**Hand-over after the visit: six-axis arc welding robot arm**

The customer welds steel frames in two shifts. He wants a floor-standing six-axis robot arm, complete with torch and wire supply, because he cannot find enough welders. Expect 400 robots a year.

What he needs:
- 10 kg at the tool flange, torch included, centred up to 100 mm ahead of the flange and 50 mm off its axis.
- At least 1,550 mm from the base axis to the wrist centre. The frames lie about 1 m above the floor.
- Work all round the foot, with no blind sector.
- At least 130°/s on the three main axes and 250°/s on the wrist axes; repeatability ±0.1 mm.
- A wrist no wider than 170 mm, to get between frame members.
- A bolted floor area within a 650 mm circle; at most 450 kg in all.
- The arm must hold its pose when power fails. A torch crash must stop the robot without bending it.
- Grease in the three main joints must be changed with the robot in place.

It must fit:
- Tool flange to ISO 9409-1-40-4-M6.
- Our present control cabinet: 400 V servo outputs, resolver feedback over an RS-422 line, 24 V brakes, two size 24 B connectors.
- 300 mm wire spools, and a 350 A torch at 60 % duty.

The air is full of welding dust, with spatter near the torch.

Works cost should stay near 24,000 euro without the cabinet. We are machine builders with a small series: there is no money for permanent moulds, and the fitters have no grinding machine at the assembly bench.

## Design

## What the frames ask of the arm

The shoulder should look down on work at 1 m. A 700 mm pedestal and a shoulder 675 mm above the robot's foot put it at 1,375 mm.

Reach is a 300 mm shoulder offset, a 650 mm link and a forearm whose axis lies 235 mm above the elbow: 300 + 650 + √(770² + 235²) = 1,755 mm.

The hard load case is the arm stretched out level. The payload's centre is then 1.685 m from the shoulder: 10 × 9.81 × 1.685 = 165 N m. The arm's own weight adds about 555 N m by estimate. That makes about 720 N m, and this figure governs most choices below.

## Keeping weight off the shoulder

The shoulder drive gives 750 N m continuously, so about 30 N m is spare.

| Choice | Taken | Alternative | Why it loses |
|---|---|---|---|
| Elbow drive | Motor and reducer on the elbow axis | Tie rod from the shoulder | The elbow swings 280°; a rod linkage meets its dead centre within 180° |
| Wrist motors | All three at the forearm's rear | A5 and A6 motors at the wrist | 3.4 kg moved 0.64 m forward costs 21 N m; a 150 mm motor beside a 31 mm reducer exceeds the 170 mm width |
| Wire feeder | On a post at the pedestal | On the elbow | 5.2 × 9.81 × 0.65 = 33 N m, more than is spare |
| Base and shoulder joints | Hollow reducer, motor beside it | Motor on the axis | The motor would block the cables' way through the joint |

The moving castings are aluminium. Iron is kept for the base, which does not move.

## Six drives from three motor sizes

A1 and A2 use the same motor, gears and reducer, which serves the cost aim. A 30-tooth pinion drives a 96-tooth wheel ahead of a 36.75:1 cycloidal reducer, 117.6:1 in all. Rated torque is 8 × 117.6 × 0.8 = 753 N m. The reducer is good for 980 N m, and its own bearings carry the joint.

| Axis | Holding load, N m | Rated / peak, N m | Speed, °/s |
|---|---|---|---|
| A1 | none from gravity | 750 / 2,250 | 152 |
| A2 | about 720 | 750 / 2,250 | 152 |
| A3 | about 247 | 335 / 960 | 152 |
| A4 | 23 from payload | 63 / 137 | 284 |
| A5 | 23 from payload | 34 / 74 | 357 |
| A6 | 5 from payload | 16 / 34 | 660 |

A3 has a 121:1 cycloidal reducer. The wrist axes have strain wave reducers: 80:1, 80:1 and 50:1. The A4 unit's crossed roller bearing carries the forearm tube and takes 580 N m of tilt.

Every motor has a brake. At A2 it holds 13 × 117.6 = 1,529 N m, twice the load.

## Two shafts inside a slim wrist

Belts bring the wrist motors onto the forearm axis. A4 turns the tube. Inside it run a 17 mm hollow shaft for A5 and a 10 mm core shaft for A6. Mitre gears and side belts lead to the reducers.

The gears sit ahead of the reduction, so their loads are small: A5's peak is 74 / 80 / 0.8 = 1.16 N m there. Module 1 stock gears are enough, and they save cost.

A chosen shim sets the mesh at the front of each long shaft. Neither long shaft then needs an exact length, and nobody grinds at assembly.

## More than a full turn, with a hard stop

A fixed stop at the base loses the width of its two dogs: 360 − 20 − 16 = 324°, a blind sector. So the turntable's dog pushes a loose runner along a groove in the base. The runner travels 25° each way before it meets a polyurethane rod. That allows ±185° under control, with the stop 2° beyond.

A2, A3 and A5 have polyurethane buffers. At A2's peak torque the buffer takes 2,250 / 0.163 = 13.8 kN.

## Cables that twist, a hose that swings

The motor and resolver cables rise through A1's 62 mm bore as a 28 mm bundle. They have 940 mm free to twist: 185 / 0.94 = 197° a metre. At the elbow those of A3 to A6 leave on the axis and bow into the forearm with 830 mm free. Laid at mid-range, they twist 140 / 0.83 = 169° a metre. A loose acetal bush carries the bow, so its whole length can twist.

No cable runs through the wrist. The torch hose runs outside, over a sprung boom. It has 2,800 mm between feeder and forearm, where the furthest reach takes 2,430 mm.

Earth wires and the motor cables' screens meet on one rail in the base. A board there reads the resolvers and earths their cables' screens.

## Making 400 a year without moulds

| Pieces | Material | Process and what it asks |
|---|---|---|
| Base | Cast iron | Sand cast round one core; 1.5° draft, open below |
| Column, link arm, forearm housing, wrist fork | Aluminium A356 | Sand cast, hollow ones with cores; seats milled |
| Pedestal, deck, webs | Steel S235 | Laser cut or sawn, welded; seat milled afterwards |
| Lid, covers, hose bracket | Aluminium 5052 | Laser cut, bent where needed |
| Wheels, pinions | Steel 42CrMo4 | Tempered first, then hobbed, so no heat distorts the teeth |
| A6 shaft | Hardened shafting | Cut, ends hard turned; needles run on it |
| Cartridges, trunnion, centre sleeves | Steel C45 | Turned; the sleeves' seal tracks hardened and ground |
| Swivel housing, caps, torch holder | Aluminium 6061 | Milled from solid |
| Wrist motor brackets | Aluminium 6061 angle | Sawn, slotted |
| Cable guide | PA12 | Printed; a curved duct without a mould |

Motors, reducers, belts, bearings, seals, mitre gears, connectors, torch, feeder and collision clutch are bought.

## Building it and greasing it

1. Weld the pedestal, then mill its seat.
2. Fit reducers and motors to the column, and screw the base on from below.
3. Add the link arm, then the forearm built up on a bench.
4. Slide the finished wrist into the tube, gauge the A6 shim, and fit pulleys and belts.
5. Draw in the harness, lay the elbow bow at A3 = −70°, and close the split glands.
6. Lift the robot by the forearm's M16 eye onto the pedestal; add torch, post and feeder.

Grease enters A1 to A3 at a nipple on the motor side and leaves through drilled galleries. The outlet plugs are in the base's wall and the link arm's front edge, so the drives stay in place. Gauge pins through reamed holes zero A2 to A6; a feeler and notch zero A1.

## Verdict on each target

- **Payload 10 kg:** to be tested, and not shown at A2: its 4 % margin rests on an estimated weight. Arm and hose must be weighed and the moment worked out; above 750 N m, A2 needs a lighter arm or a higher ratio.
- **Reach 1,550 mm:** met, 1,755 mm.
- **Frames at 1 m:** met; the shoulder is 375 mm above them, and the wrist centre still reaches 300 + √(1,455² − 375²) = 1,706 mm.
- **No blind sector:** missed behind the wire post. A1 turns through 370°, but post, spool and feeder stand in the way of a low, outstretched arm on their side. Before release the post must go, and spool and feeder must ride on the back of the column, clear of the link arm, with a supply line that follows A1 through 370°. Still to be worked out are that line's way round A1, the carrier on the column and the torch hose's new length.
- **Speeds:** met, 152°/s against 130 on the main axes and at least 284°/s against 250 on the wrist; the motors allow at least 3,500 × 6 / 121 = 174 and 6,000 × 6 / 120 = 300.
- **Repeatability ±0.1 mm:** to be tested. Drawn play in the A1 gears alone is 0.2 / 96 / 36.75 × 1,755 = 0.10 mm in total at full reach. The reducers' lost motion comes on top; if the test fails, gears and reducers with less play are needed.
- **Wrist width 170 mm:** met, 151.5 mm over the screw heads.
- **Floor area 650 mm:** met, 560 mm. The deck overhangs it to carry the wire post.
- **Mass 450 kg:** met by estimate, 360 to 395 kg; to be weighed.
- **Hold without power:** met by the brakes: 1,529 N m against about 720 at A2, 726 against 247 at A3, at least 75 against 23 in the wrist.
- **Torch crash:** the clutch yields at 15 N m and opens the stop circuit; to be tested, once it is worked out whether the robot stops within the clutch's 8° of tilt.
- **Grease in place:** met for all three joints.
- **Flange, cabinet, spool and torch interfaces:** met, except that the torch's 350 A is not yet specified at 60 % duty; its order must say so.
- **Dust and spatter:** seals and gaskets are provided; to be tested.
- **Two shifts:** not shown; reducer and belt life must be calculated from the customer's weld cycle.
- **Cost:** not costed; the parts must be priced against 24,000 euro before release. Shared main drives, stock gears and sand patterns serve it.
- **No moulds, no bench grinding:** met.

Some weak spots stay open. Cable twist is high at A1 and in the elbow's bow. A1's 197° a metre exceeds the 180° usual for screened robot cable, so a cable rated for more or a free length above 1,030 mm is needed, and must be life tested. A4 and A6 have no stop, and with the torch hose fitted the controller must hold their sum within ±180°. After a fast hit on a buffer, stop and reducer need inspection; both must still be checked by calculation for the energy of such a hit. The forearm housing's lower wall may hold a shrinkage hole, so the first castings must be checked there.

One hazard I do not accept: the A1 stop cannot be set to a smaller range, so in a tight cell the arm could swing past the fence and strike someone. Before release the base must take adjustable mechanical stops for A1, as ISO 10218-1 asks of the main axis. Their place has still to be worked out: skirt and turntable cover the dog, so the stops need a striking face that can be reached from outside, and they must bear A1's peak of 2,250 N m and the energy of the swinging arm. Neither change due before release is in the model yet: it still has the wire post, with spool and feeder off the column, and lacks the adjustable A1 stops.

design.py (build123d, millimetres) builds the pieces and their assembly, and ends with product, the parts list, where each made piece names the folder of its shop programs. Its other words: bodies: what moves as one, the first standing still; joins: how the copies of a body hold; joints: a tree, each at 0 in the pose drawn; holds_by: the pair that keeps a setting, or hand, or load; stops: copies that meet at the end of a range; couples: gears, screws, belts and cables; followers: pushed along until they touch; cables: drawn only; order: each copy with the way it comes from, and how far; show: about six seconds of the product at work; stands: false if it is held, hung or bolted down; mounted: what a wall, door or bench holds; pushed: stays until it is moved on; yearly: how many are made in a year; spec: the ratings, loads, sizes and flows of such a product; drives: what moves each axis; tools: tool points with their payload; unit: two parts of one bought reducer or screw; harnesses: wires and cables with their ends, holds and runs, cut to length. Part 1 of 5:

FILE: design.py
"""Six-axis arc welding robot, 10 kg, on its pedestal with wire post and torch."""

import math
from collections import namedtuple
from functools import cache

from build123d import *


# ---------------------------------------------------------------- axes and pose
FOOT = 700  # height of the pedestal
A2_AHEAD, A2_HIGH, LINK_LENGTH = 300, 675, 650
A4_RISE, FOREARM_LENGTH, FLANGE_REACH = 235, 770, 125
A1, A2, A3, A4, A5, A6 = -108, -21, 61, 20, 90, 40  # from zero: link upright, forearm level, sockets behind
RANGES = {"A1": (A1, -185, 185), "A2": (A2, -55, 115), "A3": (A3, -210, 70), "A4": (A4, -350, 350), "A5": (A5, -130, 130), "A6": (A6, -350, 350)}

X, Y, Z = Vector(1, 0, 0), Vector(0, 1, 0), Vector(0, 0, 1)
STAND = Rot(0, 0, -180 - A1)  # +x points to the sockets and the wire post
BASE = STAND * Pos(0, 0, FOOT)
COLUMN = Pos(0, 0, FOOT)
LINK = COLUMN * Pos(A2_AHEAD, 0, A2_HIGH) * Rot(0, A2, 0)
ARM = LINK * Pos(0, 0, LINK_LENGTH) * Rot(0, A3, 0)
WRIST = ARM * Pos(FOREARM_LENGTH, 0, A4_RISE) * Rot(A4, 0, 0)
SWIVEL = WRIST * Rot(0, A5, 0)

# ---------------------------------------------------------------- shop standards and features
DRAFT, DRILL_POINT = 1.5, 118
EDGE_BREAK = 0.4  # cut edges that a hand meets are broken by this much; small pieces are tumbled
SPOT_FACE, BLIND_SEAT = 1.5, 14  # depth of a head's seat under the cast skin, and its diameter for M5
PITCH = {3: 0.5, 4: 0.7, 5: 0.8, 6: 1, 8: 1.25, 10: 1.5, 12: 1.75, 16: 2}
CLEAR = {3: 3.4, 4: 4.5, 5: 5.5, 6: 6.6, 8: 9, 10: 11, 12: 13.5, 16: 17.5}
SLIP, WIDE_SLIP, TIGHT = 0.04, 0.14, 0.03  # a small and a large spigot's clearance, taken off the shaft; a seat's interference with a bought ring or pin
BOND = 0.02  # play at a small bearing's ring, for retaining compound
KEYWAY = {2: (1.2, 1), 3: (1.8, 1.4), 5: (3, 2.3), 6: (3.5, 2.8), 8: (4, 3.3)}  # DIN 6885, by the key's width: depth in the shaft and in the hub
# A2 to A6 are at zero when a gauge pin of this size slides through a reamed hole in one link into a reamed hole in the next
ZERO_PIN = {"A2": 10, "A3": 10, "A4": 6, "A5": 4, "A6": 4}
OVERRUN = 2  # degrees from the end of an axis's range to its buffer
UP, DOWN = (Align.CENTER, Align.CENTER, Align.MIN), (Align.CENTER, Align.CENTER, Align.MAX)

# Like holes: their mouths, the way these look, diameter, depth, kind (drill, blind, sink, bore, ream, tap, tap through), lead-in, and a fine thread's pitch
Holes = namedtuple("Holes", "at out d depth kind lead fine", defaults=("drill", 0, 0))
PORT, PORT_PITCH = 8, 1  # grease ports, for nipples DIN 71412 and plugs DIN 906
DRAIN, DRAIN_PITCH, DRAIN_PLUG, GALLERY_RIB = 12, 1.5, 10, 11.5  # the main reducers' outlets: plugs DIN 906, and half the width of the ribs that their galleries are drilled in
CLOCK_DOWEL = (6, 16)  # it clocks each joint that a zero mark depends on


def polar(r, degrees):
    return r * math.cos(math.radians(degrees)), r * math.sin(math.radians(degrees))


def on_side(r, degrees):
    x, z = polar(r, degrees)
    return Vector(x, 0, z)


def frame(at, z, x=None):
    """A place with its z axis given."""
    z = Vector(z).normalized()
    x = Vector(x) if x is not None else Y if abs(z.X) > 0.9 else X
    return Plane(at, x - z * x.dot(z), z).location


def spot(place, *at):
    return (place * Pos(*at)).position


def way(place, along=Z):
    return spot(place, *along) - place.position


def spots(place, points):
    return [spot(place, x, y, 0) for x, y in points]


def ring(place, pcd, count, start=0):
    return spots(place, [polar(pcd / 2, start + 360 * k / count) for k in range(count)])


def corners(place, along, across):
    return spots(place, [(i * along / 2, j * across / 2) for i, j in ((1, 1), (-1, 1), (-1, -1), (1, -1))])


def seats(holes, grip=0):
    """Where the heads of the screws for these holes bear."""
    return [frame(Vector(at) + holes.out * grip, holes.out) for at in holes.at]


def run_out(d):
    """How far a tap drill goes beyond the thread."""
    return 2 * PITCH[d]


def cut_holes(table):
    """Cuts a table of holes into the part that is being built."""
    cutters = []
    for holes in table.values():
        r, lead = holes.d / 2, holes.lead
        section = [(0, 0), *([(r + lead, 0), (r, -lead)] if lead else [(r, 0)]), (r, -holes.depth)]
        if holes.kind == "tap":
            core = r - PITCH[holes.d] / 2
            section += [(core, -holes.depth), (core, -holes.depth - run_out(holes.d))]
        point = r / math.tan(math.radians(DRILL_POINT / 2)) if holes.kind == "blind" else 0
        cutter = Solid.revolve(polygon([*section, (0, section[-1][1] - point)], Plane.XZ), 360, Axis.Z)
        cutters += [place * cutter for place in seats(holes)]
    if cutters:
        add(cutters, mode=Mode.SUBTRACT)


def grease_inlet(face, r, angle, depth):
    """The inlet of a gear chamber that lies above this face."""
    return Holes(spots(face, [polar(r, angle)]), -way(face), PORT, depth, "tap through", fine=PORT_PITCH)


def spot_faced(name, face, points, seat, d, depth, kind):
    """Threads in a cast face, each under a milled seat of that diameter."""
    on = lambda high: spots(face * level(high), points)
    return {f"seat of {name}": Holes(on(SPOT_FACE), way(face), seat, 2 * SPOT_FACE, "sink"), name: Holes(on(-SPOT_FACE), way(face), d, depth, kind)}


def dowel_holes(face, points, tight):
    """The clocking dowels are pressed half way into one piece, and slide into its mate."""
    d, length = CLOCK_DOWEL
    return Holes(spots(face, points), way(face), d - TIGHT / 2 if tight else d + BOND, length / 2 + (not tight), "ream")


def polygon(points, plane=Plane.XY):
    return Face(Wire.make_polygon([plane.from_local_coords(p) for p in points]))


def steps(start, *lands, edge=0.5):
    """A turned contour as (radius, z): from start, each land is (diameter, where it ends). edge breaks the outside corners; in a bore it is negative."""
    points, z = [], start
    for k, (d, end) in enumerate(lands):
        for other, at, inward in ((k - 1, z, 1), (k + 1, end, -1)):
            proud = edge and (not 0 <= other < len(lands) or (d - lands[other][0]) / edge > 2.5)
            points += ([(d / 2 - edge, at), (d / 2, at + inward * abs(edge))][::inward] if proud else [(d / 2, at)])
        z = end
    return points


def half_section(outside, inside=None):
    return polygon([*outside, *(inside or [(0, outside[0][1]), (0, outside[-1][1])])[::-1]], Plane.XZ)


def tangent(a, b):
    """The outward normal, in degrees, of the line that runs from circle a to circle b."""
    return math.degrees(math.atan2(b[1] - a[1], b[0] - a[0]) - math.acos((a[2] - b[2]) / math.dist(a[:2], b[:2])))


def outline(circles, inset=0, plane=Plane.XY):
    """The face inside a band laid anticlockwise round circles (x, y, radius); a negative radius is a hollow."""
    edges, count = [], len(circles)
    on = lambda c, angle: plane.from_local_coords(Vector(c[:2]) + Vector(polar(c[2] - inset, angle)))
    for k, circle in enumerate(circles):
        after = circles[(k + 1) % count]
        come, go = tangent(circles[k - 1], circle), tangent(circle, after)
        turn = (go - come) % 360 - (360 if circle[2] < 0 else 0)
        edges += [Edge.make_three_point_arc(on(circle, come), on(circle, come + turn / 2), on(circle, go)), Edge.make_line(on(circle, go), on(after, go))]
    return Face(Wire(edges))


def oblong(x0, y0, x1, y1, r):
    return [(x0 + r, y0 + r, r), (x1 - r, y0 + r, r), (x1 - r, y1 - r, r), (x0 + r, y1 - r, r)]


def sector(inner, outer, middle, half, plane=Plane.XY, corner=0):
    """The part of a ring that lies so many degrees to each side of an angle."""
    on = lambda r, *ends: [plane.from_local_coords(polar(r, middle + k * half)) for k in ends]
    edges = [(Edge.make_three_point_arc(*on(r, -k, 0, k)), Edge.make_line(*on(r, k), *on(other, k))) for r, other, k in ((outer, inner, 1), (inner, outer, -1))]
    face = Face(Wire([*edges[0], *edges[1]]))
    return face.fillet_2d(corner, face.vertices()) if corner else face


def side(y):
    """The plane at y on which (x, z) is drawn."""
    return Plane.XZ.offset(-y)


def drawn(face, near, far, draft=DRAFT):
    """A face on the parting, drawn toward -y and +y with draft."""
    face = face if face.normal_at().Y < 0 else -face
    for half, depth in ((face, near), (-face, far)):
        if depth:
            extrude(half, amount=depth, taper=draft)


def rims(part, axis, *ends):
    faces = part.faces().filter_by(axis).sort_by(axis)
    return [edge for end in ends for edge in faces[end].outer_wire().edges()]


def turned(outside, inside=None, holes=None):
    with BuildPart() as piece:
        revolve(half_section(outside, inside), Axis.Z)
        cut_holes(holes or {})
    return piece.part


def plate(face, thick, holes=None):
    with BuildPart() as piece:
        extrude(face, amount=thick, dir=Z)
        cut_holes(holes or {})
    return piece.part


def disc(d, plane=Plane.XY):
    return Face(Wire.make_circle(d / 2, plane))


def level(z):
    return Pos(0, 0, z)


# ---------------------------------------------------------------- pedestal and wire post
STAND_D, STAND_WALL, STAND_PLATE, STAND_OPENING = 406.4, 8, 20, 350
FLOOR_D, ANCHOR_PCD = 560, 495
DECK_SEAT, DECK_RING = 2, (350, 544)  # the robot's seat is milled flat after welding
FOOT_PCD, FOOT_D, FOOT_THICK, FOOT_PIN_D, FOOT_PIN_HIGH, DIAMOND_SHANK = 450, 520, 16, 12, 24, 10
POST_X, POST_D, POST_WALL, POST_LENGTH, POST_BOLTS = 593, 60, 4, 1195, 90
DECK_END, WEB_THICK, WEB_Y, WEB_DEEP, WEB_TIP = 660, 8, 112, 185, 25
DECK = [(0, 0, 265), (290, -185, -60), (DECK_END - 20, -105, 20), (DECK_END - 20, 105, 20), (290, 185, -60)]
WEB_ROOT, WEB_END = math.sqrt((STAND_D / 2) ** 2 - WEB_Y**2), DECK_END - 15
WEB = [(WEB_ROOT, 0), (WEB_ROOT, -WEB_DEEP), (WEB_END, -WEB_TIP), (WEB_END, 0)]
FOOT_BOLTS, FOOT_PINS = [polar(FOOT_PCD / 2, 60 * k) for k in range(1, 6)], [polar(FOOT_PCD / 2, a) for a in (90, 270)]
DECK_UNDER = STAND_PLATE - DECK_SEAT
STAND_LENGTH = FOOT - STAND_PLATE - DECK_UNDER
STAND_HOLES = {"cable hole": Holes([(STAND_D / 2, 0, 470)], X, 160, 30, "sink")}
FLOOR_HOLES = {
    "opening": Holes([(0, 0, STAND_PLATE)], Z, STAND_OPENING, STAND_PLATE),
    "anchor holes": Holes(ring(level(STAND_PLATE), ANCHOR_PCD, 8), Z, 22, STAND_PLATE),
}
DECK_HOLES = {
    "foot bolts": Holes(spots(level(DECK_UNDER), FOOT_BOLTS), Z, 16, DECK_UNDER, "tap through"),
    "dowel": Holes(spots(level(DECK_UNDER), FOOT_PINS[:1]), Z, FOOT_PIN_D - TIGHT, DECK_UNDER, "ream"),
    "diamond pin": Holes(spots(level(DECK_UNDER), FOOT_PINS[1:]), Z, DIAMOND_SHANK - TIGHT, DECK_UNDER, "ream"),
    "post screws": Holes(corners(Pos(POST_X, 0, STAND_PLATE), POST_BOLTS, POST_BOLTS), Z, 10, STAND_PLATE, "tap through"),
}
CLAMP_HIGH, CLAMP_FACE, CLAMP_FLANGE, CLAMP_BOLTS, CLAMP_LUG = 84, 48, 10, (104, 40), 13
POST = BASE * Pos(POST_X, 0, DECK_SEAT)
SPOOL_CLAMP, FEEDER_CLAMP = POST * Pos(0, 0, 504) * Rot(0, 0, -77.5), POST * Pos(0, 0, 986) * Rot(0, 0, 90)
CLAMP_SEAT = frame((CLAMP_FACE, 0, 0), X)
CLAMP_HOLES = {"flange": Holes(corners(Pos(-CLAMP_FLANGE, 0, 0) * CLAMP_SEAT, *CLAMP_BOLTS), -X, 9, CLAMP_FLANGE)}
POST_FOOT_THICK, POST_FOOT_PINCH = 14, 65
CARRIER_THICK = 10
CARRIER = FEEDER_CLAMP * frame((CLAMP_FACE + CARRIER_THICK, 0, 0), -X, -Y)
CARRIER_PLAN = [(-56, -22, 10), (190, 8, 40), (210, 270, 20), (90, 270, 20), (90, 130, 20), (130, 80, -20), (130, 52, -20), (-56, 22, 10)]
FEEDER = CARRIER * Pos(150, 205, CARRIER_THICK)
FEEDER_SIZE, FEEDER_BOLTS, FEEDER_OUTLET = (220, 200, 116), (110, 110), frame((-85, 95, 58), (-1, 1.3, 0))
CARRIER_HOLES = {
    "clamp screws": Holes(corners(level(CARRIER_THICK), *CLAMP_BOLTS), Z, 8, CARRIER_THICK, "tap through"),
    "feeder screws": Holes(corners(CARRIER.inverse() * FEEDER, *FEEDER_BOLTS), Z, 9, CARRIER_THICK),
}
BOOM_D, BOOM_UP, BOOM_BEND, BOOM_RADIUS, BOOM_NECK, BOOM_OUT, BOOM_THREAD, BOOM_IN = 12, 180, 48, 60, 34, 265, 30, 16
FEEDER_HOLES = {"feet": Holes(corners(level(0), *FEEDER_BOLTS), -Z, 8, 14, "tap"), "boom": Holes([(-35, 100, 58)], Y, BOOM_D, 20, "tap")}
BOOM = FEEDER * seats(FEEDER_HOLES["boom"], -BOOM_IN)[0]
# The knuckle's spring holds boom and hose up against a stop, and lets them down when the robot pulls
KNUCKLE_HUB, KNUCKLE_ARM, KNUCKLE_REACH, BOOM_SWING = 20, 22, 46, 85
KNUCKLE = BOOM * Pos(-BOOM_RADIUS, 0, BOOM_UP) * Rot(0, -BOOM_BEND, 0) * Pos(BOOM_RADIUS, 0, BOOM_NECK - BOOM_IN + KNUCKLE_REACH)
KNUCKLE_CASE_HOLES, KNUCKLE_ARM_HOLES = ({"rod": Holes([out * KNUCKLE_REACH], out, BOOM_D, BOOM_IN + 3, "tap")} for out in (-Z, Z))
SPOOL_R, SPOOL_DEEP, SPOOL_ARM = 191, 118, 120
SPOOL_HOLES = {"feet": Holes(corners(Rot(0, 0, 90), *CLAMP_BOLTS), -Z, 8, 14, "tap")}


def make_floor_plate():
    return plate(disc(FLOOR_D), STAND_PLATE, FLOOR_HOLES)


def make_pedestal_tube():
    return turned(steps(0, (STAND_D, STAND_LENGTH), edge=0), steps(0, (STAND_D - 2 * STAND_WALL, STAND_LENGTH), edge=0), STAND_HOLES)


def make_deck():
    with BuildPart() as deck:  # it shuts the base from below
        extrude(outline(DECK), amount=STAND_PLATE)
        with BuildSketch(Plane.XY.offset(DECK_UNDER)):
            Circle(DECK_RING[1] / 2)
            Circle(DECK_RING[0] / 2, mode=Mode.SUBTRACT)
        extrude(amount=DECK_SEAT, mode=Mode.SUBTRACT)
        cut_holes(DECK_HOLES)
    return deck.part


def make_deck_web():
    return plate(polygon(WEB), WEB_THICK)


def make_post():
    return turned(steps(0, (POST_D, POST_LENGTH), edge=0), steps(0, (POST_D - 2 * POST_WALL, POST_LENGTH), edge=0))


def make_post_cap():
    bore = POST_D - 2 * POST_WALL
    return turned(steps(-16, (bore + TIGHT, 0), (POST_D, 4), edge=1), [(bore / 2 - 2.5, -16), (bore / 2 - 2.5, 1), (0, 1), (0, 4)])


def pinch_holes(z):
    at = [(-POST_D / 2 - 18, y, z + k) for y in (CLAMP_LUG, -1) for k in (-22, 22)]
    return {"clear": Holes(at[:2], Y, 9, CLAMP_LUG), "thread": Holes(at[2:], Y, 8, CLAMP_LUG - 1, "tap through")}


def slit_sleeve(z):
    """The part of a tube connector that two screws draw shut round the post."""
    with Locations((0, 0, z)):
        Cylinder(POST_D / 2 + 9, CLAMP_HIGH)
        with Locations((-POST_D / 2 - 14, 0)):
            Box(28, 2 * CLAMP_LUG, CLAMP_HIGH - 16)
            Box(70, 2, 2 * CLAMP_HIGH, mode=Mode.SUBTRACT)
    Hole(POST_D / 2)
    cut_holes(pinch_holes(z))


def make_post_foot():
    with BuildPart() as foot:
        extrude(outline(oblong(-58, -58, 58, 58, 13)), amount=POST_FOOT_THICK)
        Cylinder(POST_D / 2 + 9, POST_FOOT_PINCH, align=UP)
        slit_sleeve(POST_FOOT_PINCH)
        cut_holes({"screws": Holes(corners(level(POST_FOOT_THICK), POST_BOLTS, POST_BOLTS), Z, 11, POST_FOOT_THICK)})
    return foot.part


def make_post_clamp():
    with BuildPart() as clamp:
        extrude(outline(oblong(-64, -32, 64, 32, 10), plane=Plane(CLAMP_SEAT)), amount=-CLAMP_FLANGE)
        with Locations((CLAMP_FACE / 2, 0)):
            Box(CLAMP_FACE - 2, 50, 60)
        slit_sleeve(0)
        cut_holes(CLAMP_HOLES)
    return clamp.part


def make_feeder_carrier():
    return plate(outline(CARRIER_PLAN), CARRIER_THICK, CARRIER_HOLES)


def make_wire_feeder():
    with BuildPart() as feeder:
        Box(*FEEDER_SIZE, align=UP)
        fillet(feeder.edges().filter_by(Axis.Z), 35)
        with Locations((20, -20, FEEDER_SIZE[2])):
            Cylinder(42, 70, align=UP)  # feed motor
        with Locations(FEEDER_OUTLET):
            Cylinder(24, 60)
        cut_holes(FEEDER_HOLES)
    return feeder.part


def make_spool_case():
    with BuildPart() as case:
        revolve(half_section([(r, SPOOL_ARM + z) for r, z in ((174, 0), (184, 40), (SPOOL_R, 40), (SPOOL_R, 56), (182, 56), (167, SPOOL_DEEP))]), Axis.Z)
        fillet(rims(case, Axis.Z, 0, -1), 8)
        extrude(outline(oblong(-17, 0, 17, 155, 6), plane=Plane.XY.offset(SPOOL_ARM + SPOOL_DEEP)), amount=6, taper=20)  # window over the wire
        Cylinder(27, SPOOL_ARM + SPOOL_DEEP + 9, align=UP)
        with Locations((0, SPOOL_R, SPOOL_ARM + 48)):
            Box(50, 20, 36)  # catch
        with Locations(frame((*polar(SPOOL_R, 106), SPOOL_ARM + 48), polar(1, 106))):
            Cylinder(11, 44)  # spare wire outlet
        extrude(outline(oblong(-32, -64, 32, 64, 10)), amount=18)  # foot of the hub
        cut_holes(SPOOL_HOLES)
    return case.part


def make_boom_post():
    with BuildPart() as post:
        with BuildLine(Plane.XZ) as path:
            rise = Line((0, 0), (0, BOOM_UP))
            bend = CenterArc((-BOOM_RADIUS, BOOM_UP), BOOM_RADIUS, 0, BOOM_BEND)
            Line(bend @ 1, bend @ 1 + (bend % 1) * BOOM_NECK)
        sweep(disc(BOOM_D), path.wire())
    return post.part


def make_hose_boom():
    return plate(disc(BOOM_D), BOOM_OUT)


def make_knuckle_case():
    half, play = KNUCKLE_ARM / 2, 0.1
    with BuildPart() as case:
        extrude(disc(56, Plane.XZ), amount=20, both=True)
        chamfer(rims(case, Axis.Y, 0, -1), 2)
        Cylinder(BOOM_D, KNUCKLE_REACH, align=DOWN)
        with BuildSketch(Plane.XZ):  # the window's ends stop the arm
            Circle(KNUCKLE_HUB + play)
            add(sector(half, KNUCKLE_REACH, 90 + BOOM_SWING / 2, BOOM_SWING / 2))
            for angle in (0, BOOM_SWING):
                Rectangle(KNUCKLE_ARM, KNUCKLE_REACH, rotation=angle, align=(Align.CENTER, Align.MIN))
        extrude(amount=half + play, both=True, mode=Mode.SUBTRACT)
        cut_holes(KNUCKLE_CASE_HOLES)
    return case.part


def make_knuckle_arm():
    with BuildPart() as arm:
        extrude(disc(2 * KNUCKLE_HUB, Plane.XZ), amount=KNUCKLE_ARM / 2, both=True)
        Box(KNUCKLE_ARM, KNUCKLE_ARM, KNUCKLE_REACH, align=UP)
        cut_holes(KNUCKLE_ARM_HOLES)
    return arm.part


# ---------------------------------------------------------------- servo motors: flange face on z = 0, shaft along +z, sockets on the +x side, those of the small one on its rear end
Motor = namedtuple("Motor", "square length flange spigot pcd screw shaft shaft_length key sockets")
LARGE = Motor(130, 215, 14, 110, 145, 8, 24, 40, (8, 7, 28), ((28, 20), (21, -20)))  # key: wide, high, long; sockets: (plug diameter, y)
MEDIUM = Motor(100, 172, 10, 95, 115, 8, 19, 40, (6, 6, 28), ((21, -16), (21, 10)))
SMALL = Motor(60, 150, 8, 50, 70, 5, 14, 30, (5, 5, 16), ((21, 13), (21, -13)))
SHOULDER, SPIGOT_HIGH, SOCKET_OUT, SOCKET_FROM_END = 6, 3, 17, 36
PLUG_LENGTH, PLUG_THREAD, PLUG_NUT = {28: 64, 21: 52}, {28: 23, 21: 17}, 7  # M23 x 1 and M17 x 1 circular plugs


def sockets(motor):
    """The mouths of the power and resolver sockets."""
    if motor is SMALL:
        return [frame((8, y, -motor.length - 8), -Z) for _, y in motor.sockets]
    return [Pos(motor.square / 2 + SOCKET_OUT, y, SOCKET_FROM_END - motor.length) for _, y in motor.sockets]


def socket_threads(motor):
    return [{"male": True, "d": PLUG_THREAD[d], "pitch": 1, "from": mouth.position, "to": spot(mouth, 0, 0, -PLUG_NUT)} for mouth, (d, _) in zip(sockets(motor), motor.sockets)]


def rotor_contour(motor, gap=0):
    """Resolver, brake disc, magnets and front journal"""
    s, back = motor.square, -motor.length
    lands = ((0.3 * s, back + 20), (motor.shaft, back + 32), (0.6 * s, back + 38), (motor.shaft, back + 62), (0.5 * s, -30), (motor.shaft + 6, SHOULDER))
    return steps(back + 8 - gap, *((d + 2 * gap, z + gap * (-1) ** k) for k, (d, z) in enumerate(lands)), edge=0)


def motor_holes(motor):
    return {"flange": Holes(ring(level(0), motor.pcd, 4, 45), Z, CLEAR[motor.screw], motor.flange)}


def rotor_holes(motor):
    return {} if motor is SMALL else {"end": Holes([(0, 0, motor.shaft_length)], Z, 8 if motor is LARGE else 6, 16, "tap")}


def key_seat(shaft, key, middle):
    return frame((shaft / 2 - KEYWAY[key[0]][0], 0, middle), X, Z)


def motor_key(motor):
    return key_seat(motor.shaft, motor.key, motor.shaft_length - 2 - motor.key[2] / 2)


def make_motor(motor):
    s, relief = motor.square, motor.pcd / 2 / math.sqrt(2) - motor.screw + 0.5
    with BuildPart() as case:
        Box(s, s, motor.length, align=DOWN)
        chamfer(case.edges().filter_by(Axis.Z), s / 20)
        chamfer(rims(case, Axis.Z, 0), 2)
        with BuildSketch(Plane.XY.offset(-motor.flange)):  # way for the key to each screw
            with GridLocations(2 * relief + s, 2 * relief + s, 2, 2):
                RectangleRounded(s, s, motor.screw)
        extrude(amount=-motor.length, mode=Mode.SUBTRACT)
        with BuildSketch(*(Plane.XY.offset(z) for z in (-28, 55 - motor.length, 22 - motor.length))):  # seams of the end shields and the resolver cap
            Rectangle(s + 2, s + 2)
            Rectangle(s - 2, s - 2, mode=Mode.SUBTRACT)
        extrude(amount=1.5, mode=Mode.SUBTRACT)
        revolve(half_section(steps(-1, (motor.spigot - SLIP, SPIGOT_HIGH))), Axis.Z)
        for mouth, (d, _) in zip(sockets(motor), motor.sockets):
            with Locations(mouth):
                Cylinder(PLUG_THREAD[d] / 2, 12, align=DOWN)
                if motor is not SMALL:
                    with Locations((-4, 0, -8)):
                        Box(2 * SOCKET_OUT - 2, d + 2, 24, align=DOWN)
        revolve(half_section(rotor_contour(motor, 0.1)), Axis.Z, mode=Mode.SUBTRACT)
        cut_holes(motor_holes(motor))
    return case.part


def make_key(wide, high, long):
    with BuildPart() as key:
        with BuildSketch():
            SlotOverall(long, wide)
        extrude(amount=high)
    return key.part


def keyed(blank, seat, key):
    """A shaft with its key's seat."""
    pocket = seat * make_key(*key)
    with BuildPart() as shaft:
        add(blank)
        add(pocket, mode=Mode.SUBTRACT)
    return shaft.part


def make_rotor(motor):
    outside = [*rotor_contour(motor), (motor.shaft / 2, SHOULDER), *steps(0, (motor.shaft, motor.shaft_length))[2:]]
    return keyed(turned(outside, None, rotor_holes(motor)), motor_key(motor), motor.key)


def keyway_top(shaft, key):
    return shaft / 2 + KEYWAY[key[0]][1]


def cut_keyway(shaft, key, start, end):
    """DIN 6885 keyway in a hub."""
    with Locations((keyway_top(shaft, key) / 2, 0, start)):
        Box(keyway_top(shaft, key), key[0], end - start, align=UP, mode=Mode.SUBTRACT)


def make_plug(d):
    end = PLUG_LENGTH[d] - PLUG_NUT
    return turned(steps(-PLUG_NUT, (d, 13), (d - 3, end - 12), (d - 5, end)), [(PLUG_THREAD[d] / 2, -PLUG_NUT), (PLUG_THREAD[d] / 2, 0), (0, 0), (0, end)])


# ---------------------------------------------------------------- the drive of A1 and A2: z runs from the motor's face to the output
MODULE, WHEEL_TEETH, PINION_TEETH, BACKLASH, MAIN_RATIO = 2, 96, 30, 0.1, 36.75
CENTRES = MODULE * (WHEEL_TEETH + PINION_TEETH) / 2
FLOOR, DRUM_WEB, CHAMBER, INPUT_FACE, CASE_SEAT, CASE_FLANGE, OUTPUT_FACE = 3, 14, 20, 40, 68, 20, 115
CASE_PILOT, CASE_D, CASE_PCD, OUTPUT_D, OUTPUT_PCD, OUTPUT_RECESS, HUB_PLATE = 200, 250, 233, 176, 130, 4, 20
WHEEL_PCD, WHEEL_BORE, WHEEL_WEB = 95, 80, 8
MAIN_SEAL, SLEEVE_BORE, SLEEVE_SEAT, CASE_GROOVE, OUTPUT_WASHER = (70, 85, 8), 62, OUTPUT_FACE - 4, 59, (13, 20, 2)
MOTOR_RING, SLEEVE_RING, SQUEEZED = (104, 3), (71, 2), 0.8  # O-rings under the motor's spigot and the sleeve's collar, and what is left of their cord
SPIGOT_SEAT = SPIGOT_HIGH + SQUEEZED * MOTOR_RING[1]
CASE_HOLES = {"flange": Holes(ring(level(CASE_SEAT + CASE_FLANGE), CASE_PCD, 12, 15), Z, 11, CASE_FLANGE)}
OUTPUT_HOLES = {"face": Holes(ring(level(OUTPUT_FACE), OUTPUT_PCD, 8), Z, 12, 20, "tap")}
INPUT_HOLES = {"face": Holes(ring(level(INPUT_FACE), WHEEL_PCD, 6), -Z, 6, 11, "tap")}
WHEEL_OUT = steps(22, (MODULE * (WHEEL_TEETH + 2), INPUT_FACE))
WHEEL_IN = steps(22, (160, INPUT_FACE - WHEEL_WEB), (WHEEL_BORE, INPUT_FACE), edge=-0.5)
WHEEL_HOLES = {"screw holes": Holes(INPUT_HOLES["face"].at, Z, CLEAR[6], WHEEL_WEB)}
PINION_TEETH_FROM, PINION_END, END_WASHER = 20, LARGE.shaft_length + 1, 4
PINION_OUT = steps(SHOULDER, (42, PINION_TEETH_FROM), (MODULE * (PINION_TEETH + 2), PINION_END))
PINION_IN = steps(SHOULDER, (LARGE.shaft, PINION_END), edge=-0.5)
# The sleeve is pressed into the output up to its collar; its nose has the lead-in of DIN 3760, and the seal's track is hardened and ground
SLEEVE_PILOT, SLEEVE_PRESS, SLEEVE_COLLAR, SLEEVE_NOSE, SLEEVE_END = SLEEVE_RING[0], 25, 84, FLOOR + 1, OUTPUT_FACE - 0.2
SLEEVE_LANDS = (MAIN_SEAL[0], SLEEVE_SEAT - SLEEVE_PRESS), (SLEEVE_PILOT + 2 * TIGHT, SLEEVE_SEAT), (SLEEVE_COLLAR, SLEEVE_END)
SLEEVE_OUT = [(MAIN_SEAL[0] / 2 - 2, SLEEVE_NOSE), *steps(SLEEVE_NOSE + 6, SLEEVE_LANDS[0], edge=0), *steps(SLEEVE_LANDS[0][1] + 1, *SLEEVE_LANDS[1:])[1:]]
SLEEVE_IN = steps(SLEEVE_NOSE, (SLEEVE_BORE, SLEEVE_END), edge=-1)
OUTPUT_DOWEL, MAIN_DOWEL_AT, PORT_RING = (10, 20), polar(OUTPUT_PCD / 2, 22.5), (11, 1.5)


def output_holes(z, dowel_at, thick):
    """An output's dowel and, opposite, the port where grease leaves it; the grease's way through discs and cranks is drawn straight"""
    x, y = dowel_at
    return {"dowel": Holes([(x, y, z)], Z, OUTPUT_DOWEL[0], OUTPUT_DOWEL[1] / 2, "ream"), "grease way": Holes([(-x, -y, z)], Z, 6, thick)}


def hub_holes(name, face, dowel_at, deep, rim):
    """Their mates in the hub that lies on the output's face. So deep behind that face, a gallery takes the old grease out to a plug in the casting's rim."""
    (x, y), out, (bore, cord) = dowel_at, way(face), PORT_RING
    radial = way(face, Vector(-x, -y).normalized())
    mouth = [spot(face, 0, 0, deep) + radial * rim]
    return {
        f"{name} dowel": Holes([spot(face, x, y, 0)], -out, OUTPUT_DOWEL[0] + SLIP, HUB_PLATE + 2, "ream"),
        f"{name} port ring": Holes([spot(face, -x, -y, 0)], -out, bore + 2 * cord, SQUEEZED * cord, "sink"),
        f"{name} grease port": Holes([spot(face, -x, -y, 0)], -out, PORT, deep, "blind"),
        f"{name} grease gallery": Holes(mouth, radial, DRAIN - DRAIN_PITCH, rim - math.hypot(x, y), "blind"),
        f"{name} grease outlet": Holes(mouth, radial, DRAIN, DRAIN_PLUG + 2, "tap through", fine=DRAIN_PITCH),
    }


def leave_gallery_rib(table, name):
    port, gallery = table[f"{name} grease port"], table[f"{name} grease gallery"]
    plan = [(0, 0, GALLERY_RIB), (gallery.depth + GALLERY_RIB, 0, GALLERY_RIB)]
    extrude(outline(plan, plane=Plane(frame(port.at[0], -port.out, gallery.out))), amount=port.depth + GALLERY_RIB, taper=1, mode=Mode.SUBTRACT)


def gear_face(teeth):
    """Involute teeth of 20 degrees, the first on +x."""
    r, pressure = MODULE * teeth / 2, math.radians(20)
    base, root, tip = r * math.cos(pressure), r - 1.25 * MODULE, r + MODULE
    involute = lambda a: math.tan(a) - a
    half = lambda at: math.degrees((math.pi * MODULE / 2 - BACKLASH) / (2 * r) + involute(pressure) - involute(math.acos(min(base / at, 1))))
    start, edges = max(base, root), []
    for k in range(teeth):
        on = lambda at, hand: polar(at, 360 * k / teeth + hand * half(at))
        for hand in (-1, 1):
            edges.append(Edge.make_three_point_arc(on(start, hand), on(r, hand), on(tip, hand)))
            if start > root:
                edges.append(Edge.make_line(on(root, hand), on(start, hand)))
        edges += [Edge.make_three_point_arc(on(tip, -1), on(tip + 0.3, 0), on(tip, 1)), Edge.make_line(on(root, 1), polar(root, 360 * (k + 1) / teeth - half(root)))]
    return Face(Wire(edges))


def make_centre_wheel():
    with BuildPart() as wheel:
        revolve(half_section(WHEEL_OUT, WHEEL_IN), Axis.Z)
        extrude(gear_face(WHEEL_TEETH), amount=CASE_SEAT, dir=Z, mode=Mode.INTERSECT)
        cut_holes(WHEEL_HOLES)
    return wheel.part


def make_pinion():
    with BuildPart() as pinion:
        revolve(half_section(PINION_OUT, PINION_IN), Axis.Z)
        extrude(gear_face(PINION_TEETH), amount=CASE_SEAT, dir=Z, mode=Mode.INTERSECT)
        cut_keyway(LARGE.shaft, LARGE.key, SHOULDER, PINION_END)
    return pinion.part


def make_centre_sleeve():
    return turned(SLEEVE_OUT, SLEEVE_IN)


def make_main_reducer_case():
    pilot = CASE_PILOT - WIDE_SLIP
    outside = steps(INPUT_FACE + 2, (pilot, CASE_GROOVE - 2), (CASE_PILOT - 4.8, CASE_GROOVE + 2), (pilot, CASE_SEAT), (CASE_D, CASE_SEAT + CASE_FLANGE), (pilot, OUTPUT_FACE - 6))
    return turned(outside, steps(INPUT_FACE + 2, (OUTPUT_D + 0.1, 70), (190.1, 86), (OUTPUT_D + 0.1, OUTPUT_FACE - 6), edge=0), CASE_HOLES)


def make_main_reducer_output():
    outside = steps(INPUT_FACE + 3, (OUTPUT_D - SLIP, 70.05), (190, 85.95), (OUTPUT_D - WIDE_SLIP, OUTPUT_FACE))
    inside = steps(INPUT_FACE + 3, (108.1, 60), (116.1, 75), (SLEEVE_PILOT, SLEEVE_SEAT - SQUEEZED * SLEEVE_RING[1]), (SLEEVE_PILOT + 5.2, SLEEVE_SEAT), (SLEEVE_COLLAR + 0.5, OUTPUT_FACE), edge=0)
    return turned(outside, inside, {**OUTPUT_HOLES, **output_holes(OUTPUT_FACE, MAIN_DOWEL_AT, OUTPUT_FACE - INPUT_FACE)})


def make_main_reducer_input():
    return turned(steps(INPUT_FACE - 6, (WHEEL_BORE - SLIP, INPUT_FACE), (108, 60.05), (116, 74.95)), steps(INPUT_FACE - 6, (74, 74.95), edge=0), INPUT_HOLES)


# ---------------------------------------------------------------- base
A1_MOTOR_FACE, A1_MOTOR_ANGLE = 390, 165
BASE_TOP, BASE_WALL, BASE_ROOF, BASE_SEAT = 215, 10, 14, A1_MOTOR_FACE - OUTPUT_FACE
BASE_PLAN = [(0, 0, 190), (225, -125, 12), (225, 125, 12)]
BASE_SIDE = tangent(*BASE_PLAN[:2])
BASE_ROOM_CORNER = Vector(BASE_PLAN[1][:2]) - Vector(polar(BASE_WALL, BASE_SIDE)) - Vector(polar(18, BASE_SIDE + 90))
BASE_ROOM = [(0, 0, BASE_PLAN[0][2] - BASE_WALL), (BASE_ROOM_CORNER.X, BASE_ROOM_CORNER.Y, 12), (BASE_ROOM_CORNER.X, -BASE_ROOM_CORNER.Y, 12)]
BASE_NECK, SKIRT_D, SKIRT_THICK, SKIRT_FROM, SKIRT_HIGH, SKIRT_SEAT, SKIRT_SCREWS = 200, 326, 1.5, BASE_TOP + 4, 72, 16, (-20, 100, 220)
SKIRT_SPIGOT = SKIRT_D - 0.6
PANEL_FACE, PANEL_THICK, PANEL_PLAN, PANEL_WINDOW = frame((229, 0, 112), X), 4, oblong(-120, -85, 120, 85, 11), oblong(-104, -68, 104, 68, 12)
PANEL_SCREWS = [(y, z) for y in (-108, -36, 36, 108) for z in (-77, 77)]
BOARD_WALL = Rot(0, 0, BASE_SIDE) * Pos(BASE_PLAN[0][2], 0, 0) * Rot(0, -DRAFT, 0) * frame((0, 112, 104), -X, Z)  # on the outside, looking in
BOARD_SIZE, BOARD_THICK, BOARD_STANDOFF, BOARD_SCREWS = (130, 84), 1.6, 10, [(x, y) for x in (-36, 36) for y in (-32, 0, 32)]
BOARD_CORNER, BOARD_AXES, BOARD_DATA = 3, [(x, y) for x in (-54, 54) for y in (-24, 0, 24)], (3, 34)
BOARD_GRIP = BASE_WALL * math.cos(math.radians(DRAFT))
CONTACT_WASHER = (3.2, 6, 0.4)  # it bites through the paint, and so earths the cable screens through board and standoff
GAUGE_SEAT, GAUGE_SCREWS, GAUGE_DOWELS, GAUGE_WIDE, GAUGE_FOOT = BASE_TOP + 2, [(205, -12), (205, 12)], [(218, -16), (218, 16)], 46, 22
EARTH_LUG, LOCK_WASHER, BIMETAL_WASHER, EARTH_BOSS, EARTH_FACING = 1, (6.4, 11, 0.7), (6.5, 15, 1), 3, 2
# The earth and screen rail lies on two bare bosses under the roof. Each conductor has a screw of its own: the socket's earth, six motor screens, the link arm's earth, the panel's strap
RAIL_ROOF, RAIL_SIZE, RAIL_SCREWS = frame((112, -48, BASE_TOP - BASE_ROOF), -Z, Y), (152, 15, 8), [(-68, 0), (68, 0)]
RAIL_TERMINALS, TERMINAL_WASHER = [(13 * k, 0) for k in range(-4, 5)], (5.3, 10, 0.6)
RAIL_HOLES = {
    "screws": Holes(spots(level(RAIL_SIZE[2]), RAIL_SCREWS), Z, CLEAR[6], RAIL_SIZE[2]),
    "terminals": Holes(spots(level(RAIL_SIZE[2]), RAIL_TERMINALS), Z, 5, RAIL_SIZE[2], "tap through"),
}
A1_OUTPUT = frame((0, 0, A1_MOTOR_FACE), -Z)
BASE_GALLERY = (75, 185)  # under the hub's face, and the wall's radius there

# The drag stop of A1, under the skirt: a dog in the turntable pushes a runner along a groove, up to a buffer at either end. Half widths are in degrees
TRACK_R, TRACK_WIDE, TRACK_FLOOR, TRACK_TOP, TRACK_CORNER, TRACK_AT, TRACK_BUFFER = 130, 32, 240, 276, 10.5, 180, 80
TRACK_PAD, TRACK_PAD_HALF, TRACK_COVER, TRACK_SCREW_R = (101, 161), 100, 8, 107
RUNNER_HALF, RUNNER_PLAY, TOOTH_R, TOOTH_HALF, TOOTH_TOP, A1_DOG_HALF = 25, 0.2, CASE_D / 2 + 3, 8, 306, 10
RUNNER_SWING = RANGES["A1"][2] + OVERRUN + A1_DOG_HALF + TOOTH_HALF - TRACK_AT
TRACK_WALLS, TRACK_HALF = (TRACK_R - TRACK_WIDE / 2, TRACK_R + TRACK_WIDE / 2), RUNNER_SWING + RUNNER_HALF + math.degrees(TRACK_BUFFER / TRACK_R)
RUNNER_BODY = (TRACK_WALLS[0] + RUNNER_PLAY, TRACK_WALLS[1] - RUNNER_PLAY, TRACK_AT, RUNNER_HALF)
RUNNER_TOOTH, RUNNER_TOP = (TOOTH_R, RUNNER_BODY[1], TRACK_AT, TOOTH_HALF), TRACK_TOP - 2 * RUNNER_PLAY
TRACK_COVER_PLAN = (TRACK_PAD[0] + 0.5, TRACK_PAD[1] - 2, TRACK_AT, TRACK_PAD_HALF - 2)
TRACK_COVER_SLOT = (TOOTH_R - 1, TRACK_WALLS[1] + 1, TRACK_AT, RUNNER_SWING + TOOTH_HALF + 14)
TRACK_SCREWS = [polar(TRACK_SCREW_R, TRACK_AT + 18 * k) for k in range(-5, 6)]
TRACK_COVER_HOLES = {"screws": Holes(spots(level(0), TRACK_SCREWS), -Z, CLEAR[6], TRACK_COVER)}


def earth_holes(face, points):
    """Earth screws stand on bosses that are faced and kept free of paint."""
    on = lambda high: spots(face * level(high), points)
    return {"earth faces": Holes(on(EARTH_BOSS + EARTH_FACING), way(face), 24, EARTH_FACING, "sink"), "earth screws": Holes(on(EARTH_BOSS), way(face), 6, 13, "tap")}


def leave_earth_bosses(table):
    with Locations(*seats(table["earth faces"])):
        Cylinder(10, EARTH_BOSS + EARTH_FACING, align=DOWN, mode=Mode.SUBTRACT)


BASE_HOLES = {
    "foot bolt holes": Holes(spots(level(0), FOOT_BOLTS), -Z, CLEAR[16], FOOT_THICK),
    "foot bolt seats": Holes(spots(level(FOOT_THICK), FOOT_BOLTS), Z, 34, 1, "sink"),
    "dowels": Holes(spots(level(0), FOOT_PINS), -Z, FOOT_PIN_D + 0.1, FOOT_THICK, "ream"),
    "output recess": Holes([(0, 0, BASE_SEAT + OUTPUT_RECESS)], Z, OUTPUT_D, OUTPUT_RECESS, "bore", 0.8),
    "cable bore": Holes([(0, 0, BASE_SEAT)], Z, SLEEVE_BORE + 4, HUB_PLATE + 2, "sink"),
    "output screw holes": Holes(ring(level(BASE_SEAT), OUTPUT_PCD, 8), Z, CLEAR[12], HUB_PLATE + 2),
    "output screw seats": Holes(ring(level(BASE_SEAT - HUB_PLATE - 2), OUTPUT_PCD, 8), -Z, 22, 2, "sink"),
    "gauge screws": Holes(spots(level(GAUGE_SEAT), GAUGE_SCREWS), Z, 8, 10, "tap"),
    "gauge dowels": dowel_holes(level(GAUGE_SEAT), GAUGE_DOWELS, tight=True),
    "panel screws": Holes(spots(PANEL_FACE, PANEL_SCREWS), X, 5, 8.5, "tap"),
    "board screws": Holes(spots(BOARD_WALL, BOARD_SCREWS), -way(BOARD_WALL), CLEAR[3], BASE_WALL + 1),
    "clip posts": Holes(spots(level(BASE_TOP - BASE_ROOF), [(145, 35), (0, 135)]), -Z, 6, 11, "tap"),
    "track screws": Holes(spots(level(TRACK_TOP), TRACK_SCREWS), Z, 6, 14, "tap"),
    **hub_holes("output", A1_OUTPUT * level(OUTPUT_FACE), MAIN_DOWEL_AT, *BASE_GALLERY),
    **earth_holes(RAIL_ROOF, RAIL_SCREWS),
    **{f"skirt screw {k + 1}": Holes([(*polar(SKIRT_D / 2, a), SKIRT_FROM + SKIRT_SEAT / 2)], Vector(polar(1, a)), 4, 9, "tap") for k, a in enumerate(SKIRT_SCREWS)},
}
SKIRT_HOLES = [holes for name, holes in BASE_HOLES.items() if name.startswith("skirt")]


@cache
def base_room():
    with BuildPart() as room:
        extrude(outline(BASE_ROOM), amount=BASE_TOP - BASE_ROOF, taper=DRAFT)
        extrude(disc(BASE_NECK - 26, Plane.XY.offset(BASE_TOP - BASE_ROOF)), amount=BASE_SEAT - HUB_PLATE - 2 - BASE_TOP + BASE_ROOF, taper=2)
        fillet(rims(room, Axis.Z, -2, -1), 6)
        extrude(outline(PANEL_WINDOW, 0, Plane(PANEL_FACE)), amount=-20)
        extrude(outline(PANEL_PLAN, -1.5, Plane(PANEL_FACE)), amount=10)
        leave_earth_bosses(BASE_HOLES)
        leave_gallery_rib(BASE_HOLES, "output")
    return room.part


@cache
def base_skin(stock=0):
    """stock: metal left on the faces that are machined."""
    with BuildPart() as base:
        extrude(outline(BASE_PLAN, plane=Plane.XY.offset(-stock)), amount=BASE_TOP + stock, taper=DRAFT)
        fillet(rims(base, Axis.Z, -1), 5)
        extrude(disc(FOOT_D, Plane.XY.offset(-stock)), amount=FOOT_THICK + stock, taper=DRAFT)
        top = Plane.XY.offset(BASE_TOP)
        extrude(disc(SKIRT_D + 10, top), amount=SKIRT_FROM - BASE_TOP + (SKIRT_SEAT if stock else 0), taper=DRAFT)
        extrude(disc(SKIRT_SPIGOT, top), amount=SKIRT_FROM + SKIRT_SEAT - BASE_TOP)
        extrude(disc(BASE_NECK, top), amount=BASE_SEAT + OUTPUT_RECESS - BASE_TOP, taper=DRAFT)
        fillet(base.faces().filter_by(Axis.Z).sort_by(Axis.Z)[-2].inner_wires()[0].edges(), 6)
        extrude(outline(oblong(186, -26, 224, 26, 6), plane=top), amount=GAUGE_SEAT - BASE_TOP + stock, taper=DRAFT)
        ledge = SKIRT_FROM + SKIRT_SEAT
        extrude(sector(BASE_NECK / 2 - 8, TRACK_PAD[1], TRACK_AT, TRACK_PAD_HALF, Plane.XY.offset(ledge), 4), amount=BASE_SEAT + OUTPUT_RECESS - ledge, taper=DRAFT)
    return base.part


def track_floor():
    return sector(*TRACK_WALLS, TRACK_AT, TRACK_HALF, Plane.XY.offset(TRACK_FLOOR), TRACK_CORNER)


def make_base():
    with BuildPart() as base:
        add(base_skin())
        add(base_room(), mode=Mode.SUBTRACT)
        extrude(sector(*TRACK_PAD, TRACK_AT, TRACK_PAD_HALF, Plane.XY.offset(TRACK_TOP)), amount=TRACK_COVER, mode=Mode.SUBTRACT)
        extrude(track_floor(), amount=TRACK_TOP - TRACK_FLOOR, dir=Z, mode=Mode.SUBTRACT)
        cut_holes(BASE_HOLES)
    return base.part


def make_stop_runner():
    with BuildPart() as runner:
        floor = Plane.XY.offset(TRACK_FLOOR)
        extrude(sector(*RUNNER_BODY, floor), amount=RUNNER_TOP - TRACK_FLOOR)
        extrude(sector(*RUNNER_TOOTH, floor), amount=TOOTH_TOP - TRACK_FLOOR)
    return runner.part


def make_track_cover():
    return plate((sector(*TRACK_COVER_PLAN) - sector(*TRACK_COVER_SLOT)).face(), TRACK_COVER, TRACK_COVER_HOLES)


def make_track_buffer():
    """A straight rod, bent as it lies in the groove."""
    with BuildPart() as buffer:
        revolve(disc(TRACK_WIDE, Plane((TRACK_R, 0, 0), z_dir=Y)), Axis.Z, math.degrees(TRACK_BUFFER / TRACK_R))
        chamfer([face.edge() for face in buffer.faces().filter_by(GeomType.PLANE)], 7)
    return buffer.part


def make_earth_rail():
    with BuildPart() as rail:
        Box(*RAIL_SIZE, align=UP)
        cut_holes(RAIL_HOLES)
    return rail.part


def make_skirt():
    holes = {k: Holes([Vector(h.at[0]) + h.out * 3 - Z * SKIRT_FROM], h.out, CLEAR[4], 5) for k, h in enumerate(SKIRT_HOLES)}
    return turned(steps(0, (SKIRT_D + 2 * SKIRT_THICK, SKIRT_HIGH), edge=0), steps(0, (SKIRT_D, SKIRT_HIGH), edge=0), holes)


# Heavy-duty rectangular connectors, size 24 B: cut-out 112 x 35, screws 130 x 32
SOCKET_Y, SOCKET_SCREWS, SOCKET_CUT, SOCKET_FLANGE, SOCKET_HIGH, SOCKET_BACK, HOOD_HIGH, HOOD_GLAND = (-76, 76), (32, 130), (35, 112), 4, 28, 14, 80, 36

SOCKET_PLACES, SOCKET_CORNER = [Pos(y, 0, PANEL_THICK) for y in SOCKET_Y], 2
PANEL_HOLES = {
    "screw holes": Holes(spots(level(PANEL_THICK), PANEL_SCREWS), Z, CLEAR[5], PANEL_THICK),
    "socket screws": Holes([at for place in SOCKET_PLACES for at in corners(place, *SOCKET_SCREWS)], Z, 4, PANEL_THICK, "tap through"),
    "earth stud": Holes([(0, -20, 0)], -Z, 6, PANEL_THICK, "tap through"),
}


def make_socket_panel():
    with BuildPart() as panel:
        with BuildSketch():
            add(outline(PANEL_PLAN))
            with Locations(*((y, 0) for y in SOCKET_Y)):
                RectangleRounded(*SOCKET_CUT, SOCKET_CORNER, mode=Mode.SUBTRACT)
        extrude(amount=PANEL_THICK)
        cut_holes(PANEL_HOLES)
    return panel.part


def make_panel_socket():
    with BuildPart() as socket:
        extrude(outline(oblong(-21.5, -70, 21.5, 70, 5)), amount=SOCKET_FLANGE)
        extrude(outline(oblong(-21.5, -60, 21.5, 60, 5)), amount=SOCKET_HIGH)
        Box(SOCKET_CUT[0] - 2, SOCKET_CUT[1] - 8, SOCKET_BACK, align=DOWN)
        with Locations((0, 0, SOCKET_HIGH)):
            Box(30, 100, 12, align=DOWN, mode=Mode.SUBTRACT)
            with GridLocations(47, 76, 2, 2):
                Box(4, 22, 30)  # locking levers
        cut_holes({"screws": Holes(corners(level(SOCKET_FLANGE), *SOCKET_SCREWS), Z, CLEAR[4], SOCKET_FLANGE)})
    return socket.part


def make_cable_hood():
    with BuildPart() as hood:
        extrude(outline(oblong(-21.5, -60, 21.5, 60, 8)), amount=HOOD_HIGH)
        chamfer(hood.faces().sort_by(Axis.Z)[-1].edges(), 5)
        extrude(polygon([(-61, 0), (61, 0), (61, 25), (36, HOOD_HIGH + 1), (-36, HOOD_HIGH + 1), (-61, 25)], Plane.YZ), amount=30, both=True, mode=Mode.INTERSECT)
        Box(30, 100, 11, align=DOWN)
        with BuildSketch(Plane.XY.offset(HOOD_HIGH)):
            RegularPolygon(16, 6)
        extrude(amount=10)
        revolve(half_section(steps(HOOD_HIGH, (27, HOOD_HIGH + HOOD_GLAND), edge=3)), Axis.Z)
    return hood.part


def make_resolver_board():
    w, h = BOARD_SIZE
    return plate(outline(oblong(-w / 2, -h / 2, w / 2, h / 2, BOARD_CORNER)), BOARD_THICK, {"screws": Holes(spots(level(BOARD_THICK), BOARD_SCREWS), Z, 3.2, BOARD_THICK)})


LUG_FROM, LUG_TO = 298, 318
GAUGE_SIDE = [(192, 4, 4), (284, 4, 4), (284, 100, 4), (266, 100, 4), (251, GAUGE_FOOT + 11, -11), (192, GAUGE_FOOT - 4, 4)]
GAUGE_HOLES = {
    "screw holes": Holes(spots(level(0), GAUGE_SCREWS), -Z, CLEAR[8], GAUGE_FOOT),
    "dowels": dowel_holes(frame((0, 0, 0), -Z), GAUGE_DOWELS, tight=False),
    "cartridge": Holes([(288, 0, (LUG_FROM + LUG_TO) / 2 - GAUGE_SEAT)], X, 12, 26, "tap through"),
}


def make_gauge_bracket():
    with BuildPart() as bracket:
        extrude(outline(GAUGE_SIDE, plane=Plane.XZ), amount=GAUGE_WIDE / 2, both=True)
        cut_holes(GAUGE_HOLES)
    return bracket.part


def make_gauge_cartridge():
    body = make_hexagon_part(12, 26, 17, 6, [(15, 20)])
    with BuildPart() as cartridge:
        add(body)
        Cylinder(4, 33, align=DOWN)  # the feeler, drawn back; a dial gauge pushes it into the notch
        fillet(rims(cartridge, Axis.Z, 0), 3.9)
    return cartridge.part


# ---------------------------------------------------------------- buffers of A2 and A3: x runs from the struck face to the cast abutment
BUFFER_LONG, BUFFER_WIDE, BUFFER_GRIP, BUFFER_SCREW = 60, 40, 10, 48


def buffer_places(axis, centre, r, angle, half, lead=0):
    """The two buffers that a dog meets. It stands at that angle when the axis is at zero, and is so many degrees or mm to each side."""
    sense, low, high = -1 if axis == "A2" else 1, *RANGES[axis][1:]
    ends = [(angle + sense * (limit + hand * (OVERRUN + half)), -sense * hand) for limit, hand in ((low, -1), (high, 1))]
    return [frame(centre, Y, on_side(1, a)) * Pos(r, hand * lead) * Rot(0, 0, 90 * hand) for a, hand in ends]


def buffer_holes(places):
    return Holes([spot(place, BUFFER_SCREW, 0, 0) for place in places], Y, 6, 12, "tap")


def make_buffer(high):
    at = [(BUFFER_SCREW, 0, high)]
    holes = {"screw": Holes(at, Z, CLEAR[6], high), "seat": Holes(at, Z, 11, high - BUFFER_GRIP, "sink")}
    return plate(outline(oblong(0, -BUFFER_WIDE / 2, BUFFER_LONG, BUFFER_WIDE / 2, 3)), high, holes)


# ---------------------------------------------------------------- rotating column
A2_MOTOR_FACE, A2_MOTOR_ANGLE, COLUMN_WALL, COLUMN_HALF = 50, 240, 10, 122
DRIVES = [frame((0, 0, A1_MOTOR_FACE), -Z, polar(1, A1_MOTOR_ANGLE)), frame((A2_AHEAD, A2_MOTOR_FACE, A2_HIGH), Y, on_side(1, A2_MOTOR_ANGLE))]
MOTORS = [frame(spot(drive, CENTRES, 0, 0), way(drive), toward) for drive, toward in zip(DRIVES, (-Y, on_side(1, A2_MOTOR_ANGLE - 90)))]
DRUM_R, DRUM_BACK = 205, A2_MOTOR_FACE + CASE_SEAT
DRUM = [(-32, 345, 20), (112, 333, 20), (A2_AHEAD, A2_HIGH, DRUM_R), (-32, 524, 20)]
DRUM_RIM = Plane((-45, -COLUMN_HALF + 2, 550), z_dir=(0.085, -1, 0.06))
DRUM_SLOPE = tangent(*DRUM[2:])
TURNTABLE = [(175, 285), (175, 314), (169, 322), (160, 324), (160, 344), (155, 350), (148, 352), (148, 381), (142, A1_MOTOR_FACE - FLOOR)]
TURNTABLE_ROOM = [(167, 285), (166, 306), (151, 312), (149, 332), (135, 332), (133, A1_MOTOR_FACE - CASE_SEAT - 3)]
GREASE_ROOM = oblong(85, 352, 134, 368, 6)  # round the A1 centre wheel
TUB = [(-244, 394, 16), (-200, 382, 16), (-44, 382, 16), (-44, 540, 16), (-215, 578, -80), (-244, 482, 16)]
TUB_ROOM, TUB_WINDOW = oblong(-249, -113, -53, 113, 10), oblong(-214, 410, -72, 470, 8)
TUB_PASSAGE = frame((-60, -62, 428), X)
TUB_BACK = frame(spot(Pos(TUB[0][0] - TUB[0][2], 0, 434) * Rot(0, 0, DRAFT), 0, -29, 0), -X)
LUG, LUG_SLOT = [(-228, 0, 28), (-120, -55, 20), (-100, 112, 20), (-205, 85, 28)], [(-208, 5, 14), (-196, 78, 14)]
# A1 is at zero when the gauge's feeler lies deepest in the V notch of the lug's milled pad
NOTCH_PAD, NOTCH_DEEP, NOTCH_ROOT = -252, 7, 3.5
A2_CENTRE, A2_STOP_R, A2_DOG_HALF, A2_BUFFER_HIGH, A2_ZERO_R = Vector(A2_AHEAD, DRUM_BACK, A2_HIGH), 163, 8, 38, 148
A2_BUFFERS = buffer_places("A2", A2_CENTRE, A2_STOP_R, 90, A2_DOG_HALF)
A2_ABUTMENTS = [spots(place, [(BUFFER_LONG + x, hand * y) for x, y in ((0, -25), (0, 23), (50, 3), (40, -51))]) for place, hand in zip(A2_BUFFERS, (1, -1))]
EYE = frame(Vector(A2_AHEAD, 0, A2_HIGH) + on_side(DRUM_R, DRUM_SLOPE), on_side(1, DRUM_SLOPE), Y) * Rot(0, DRAFT, 0) * Pos(59, 205) * Rot(0, -DRAFT, 0)
GUIDE = frame((A2_AHEAD, A2_MOTOR_FACE + FLOOR, A2_HIGH), -Y, on_side(1, 170))
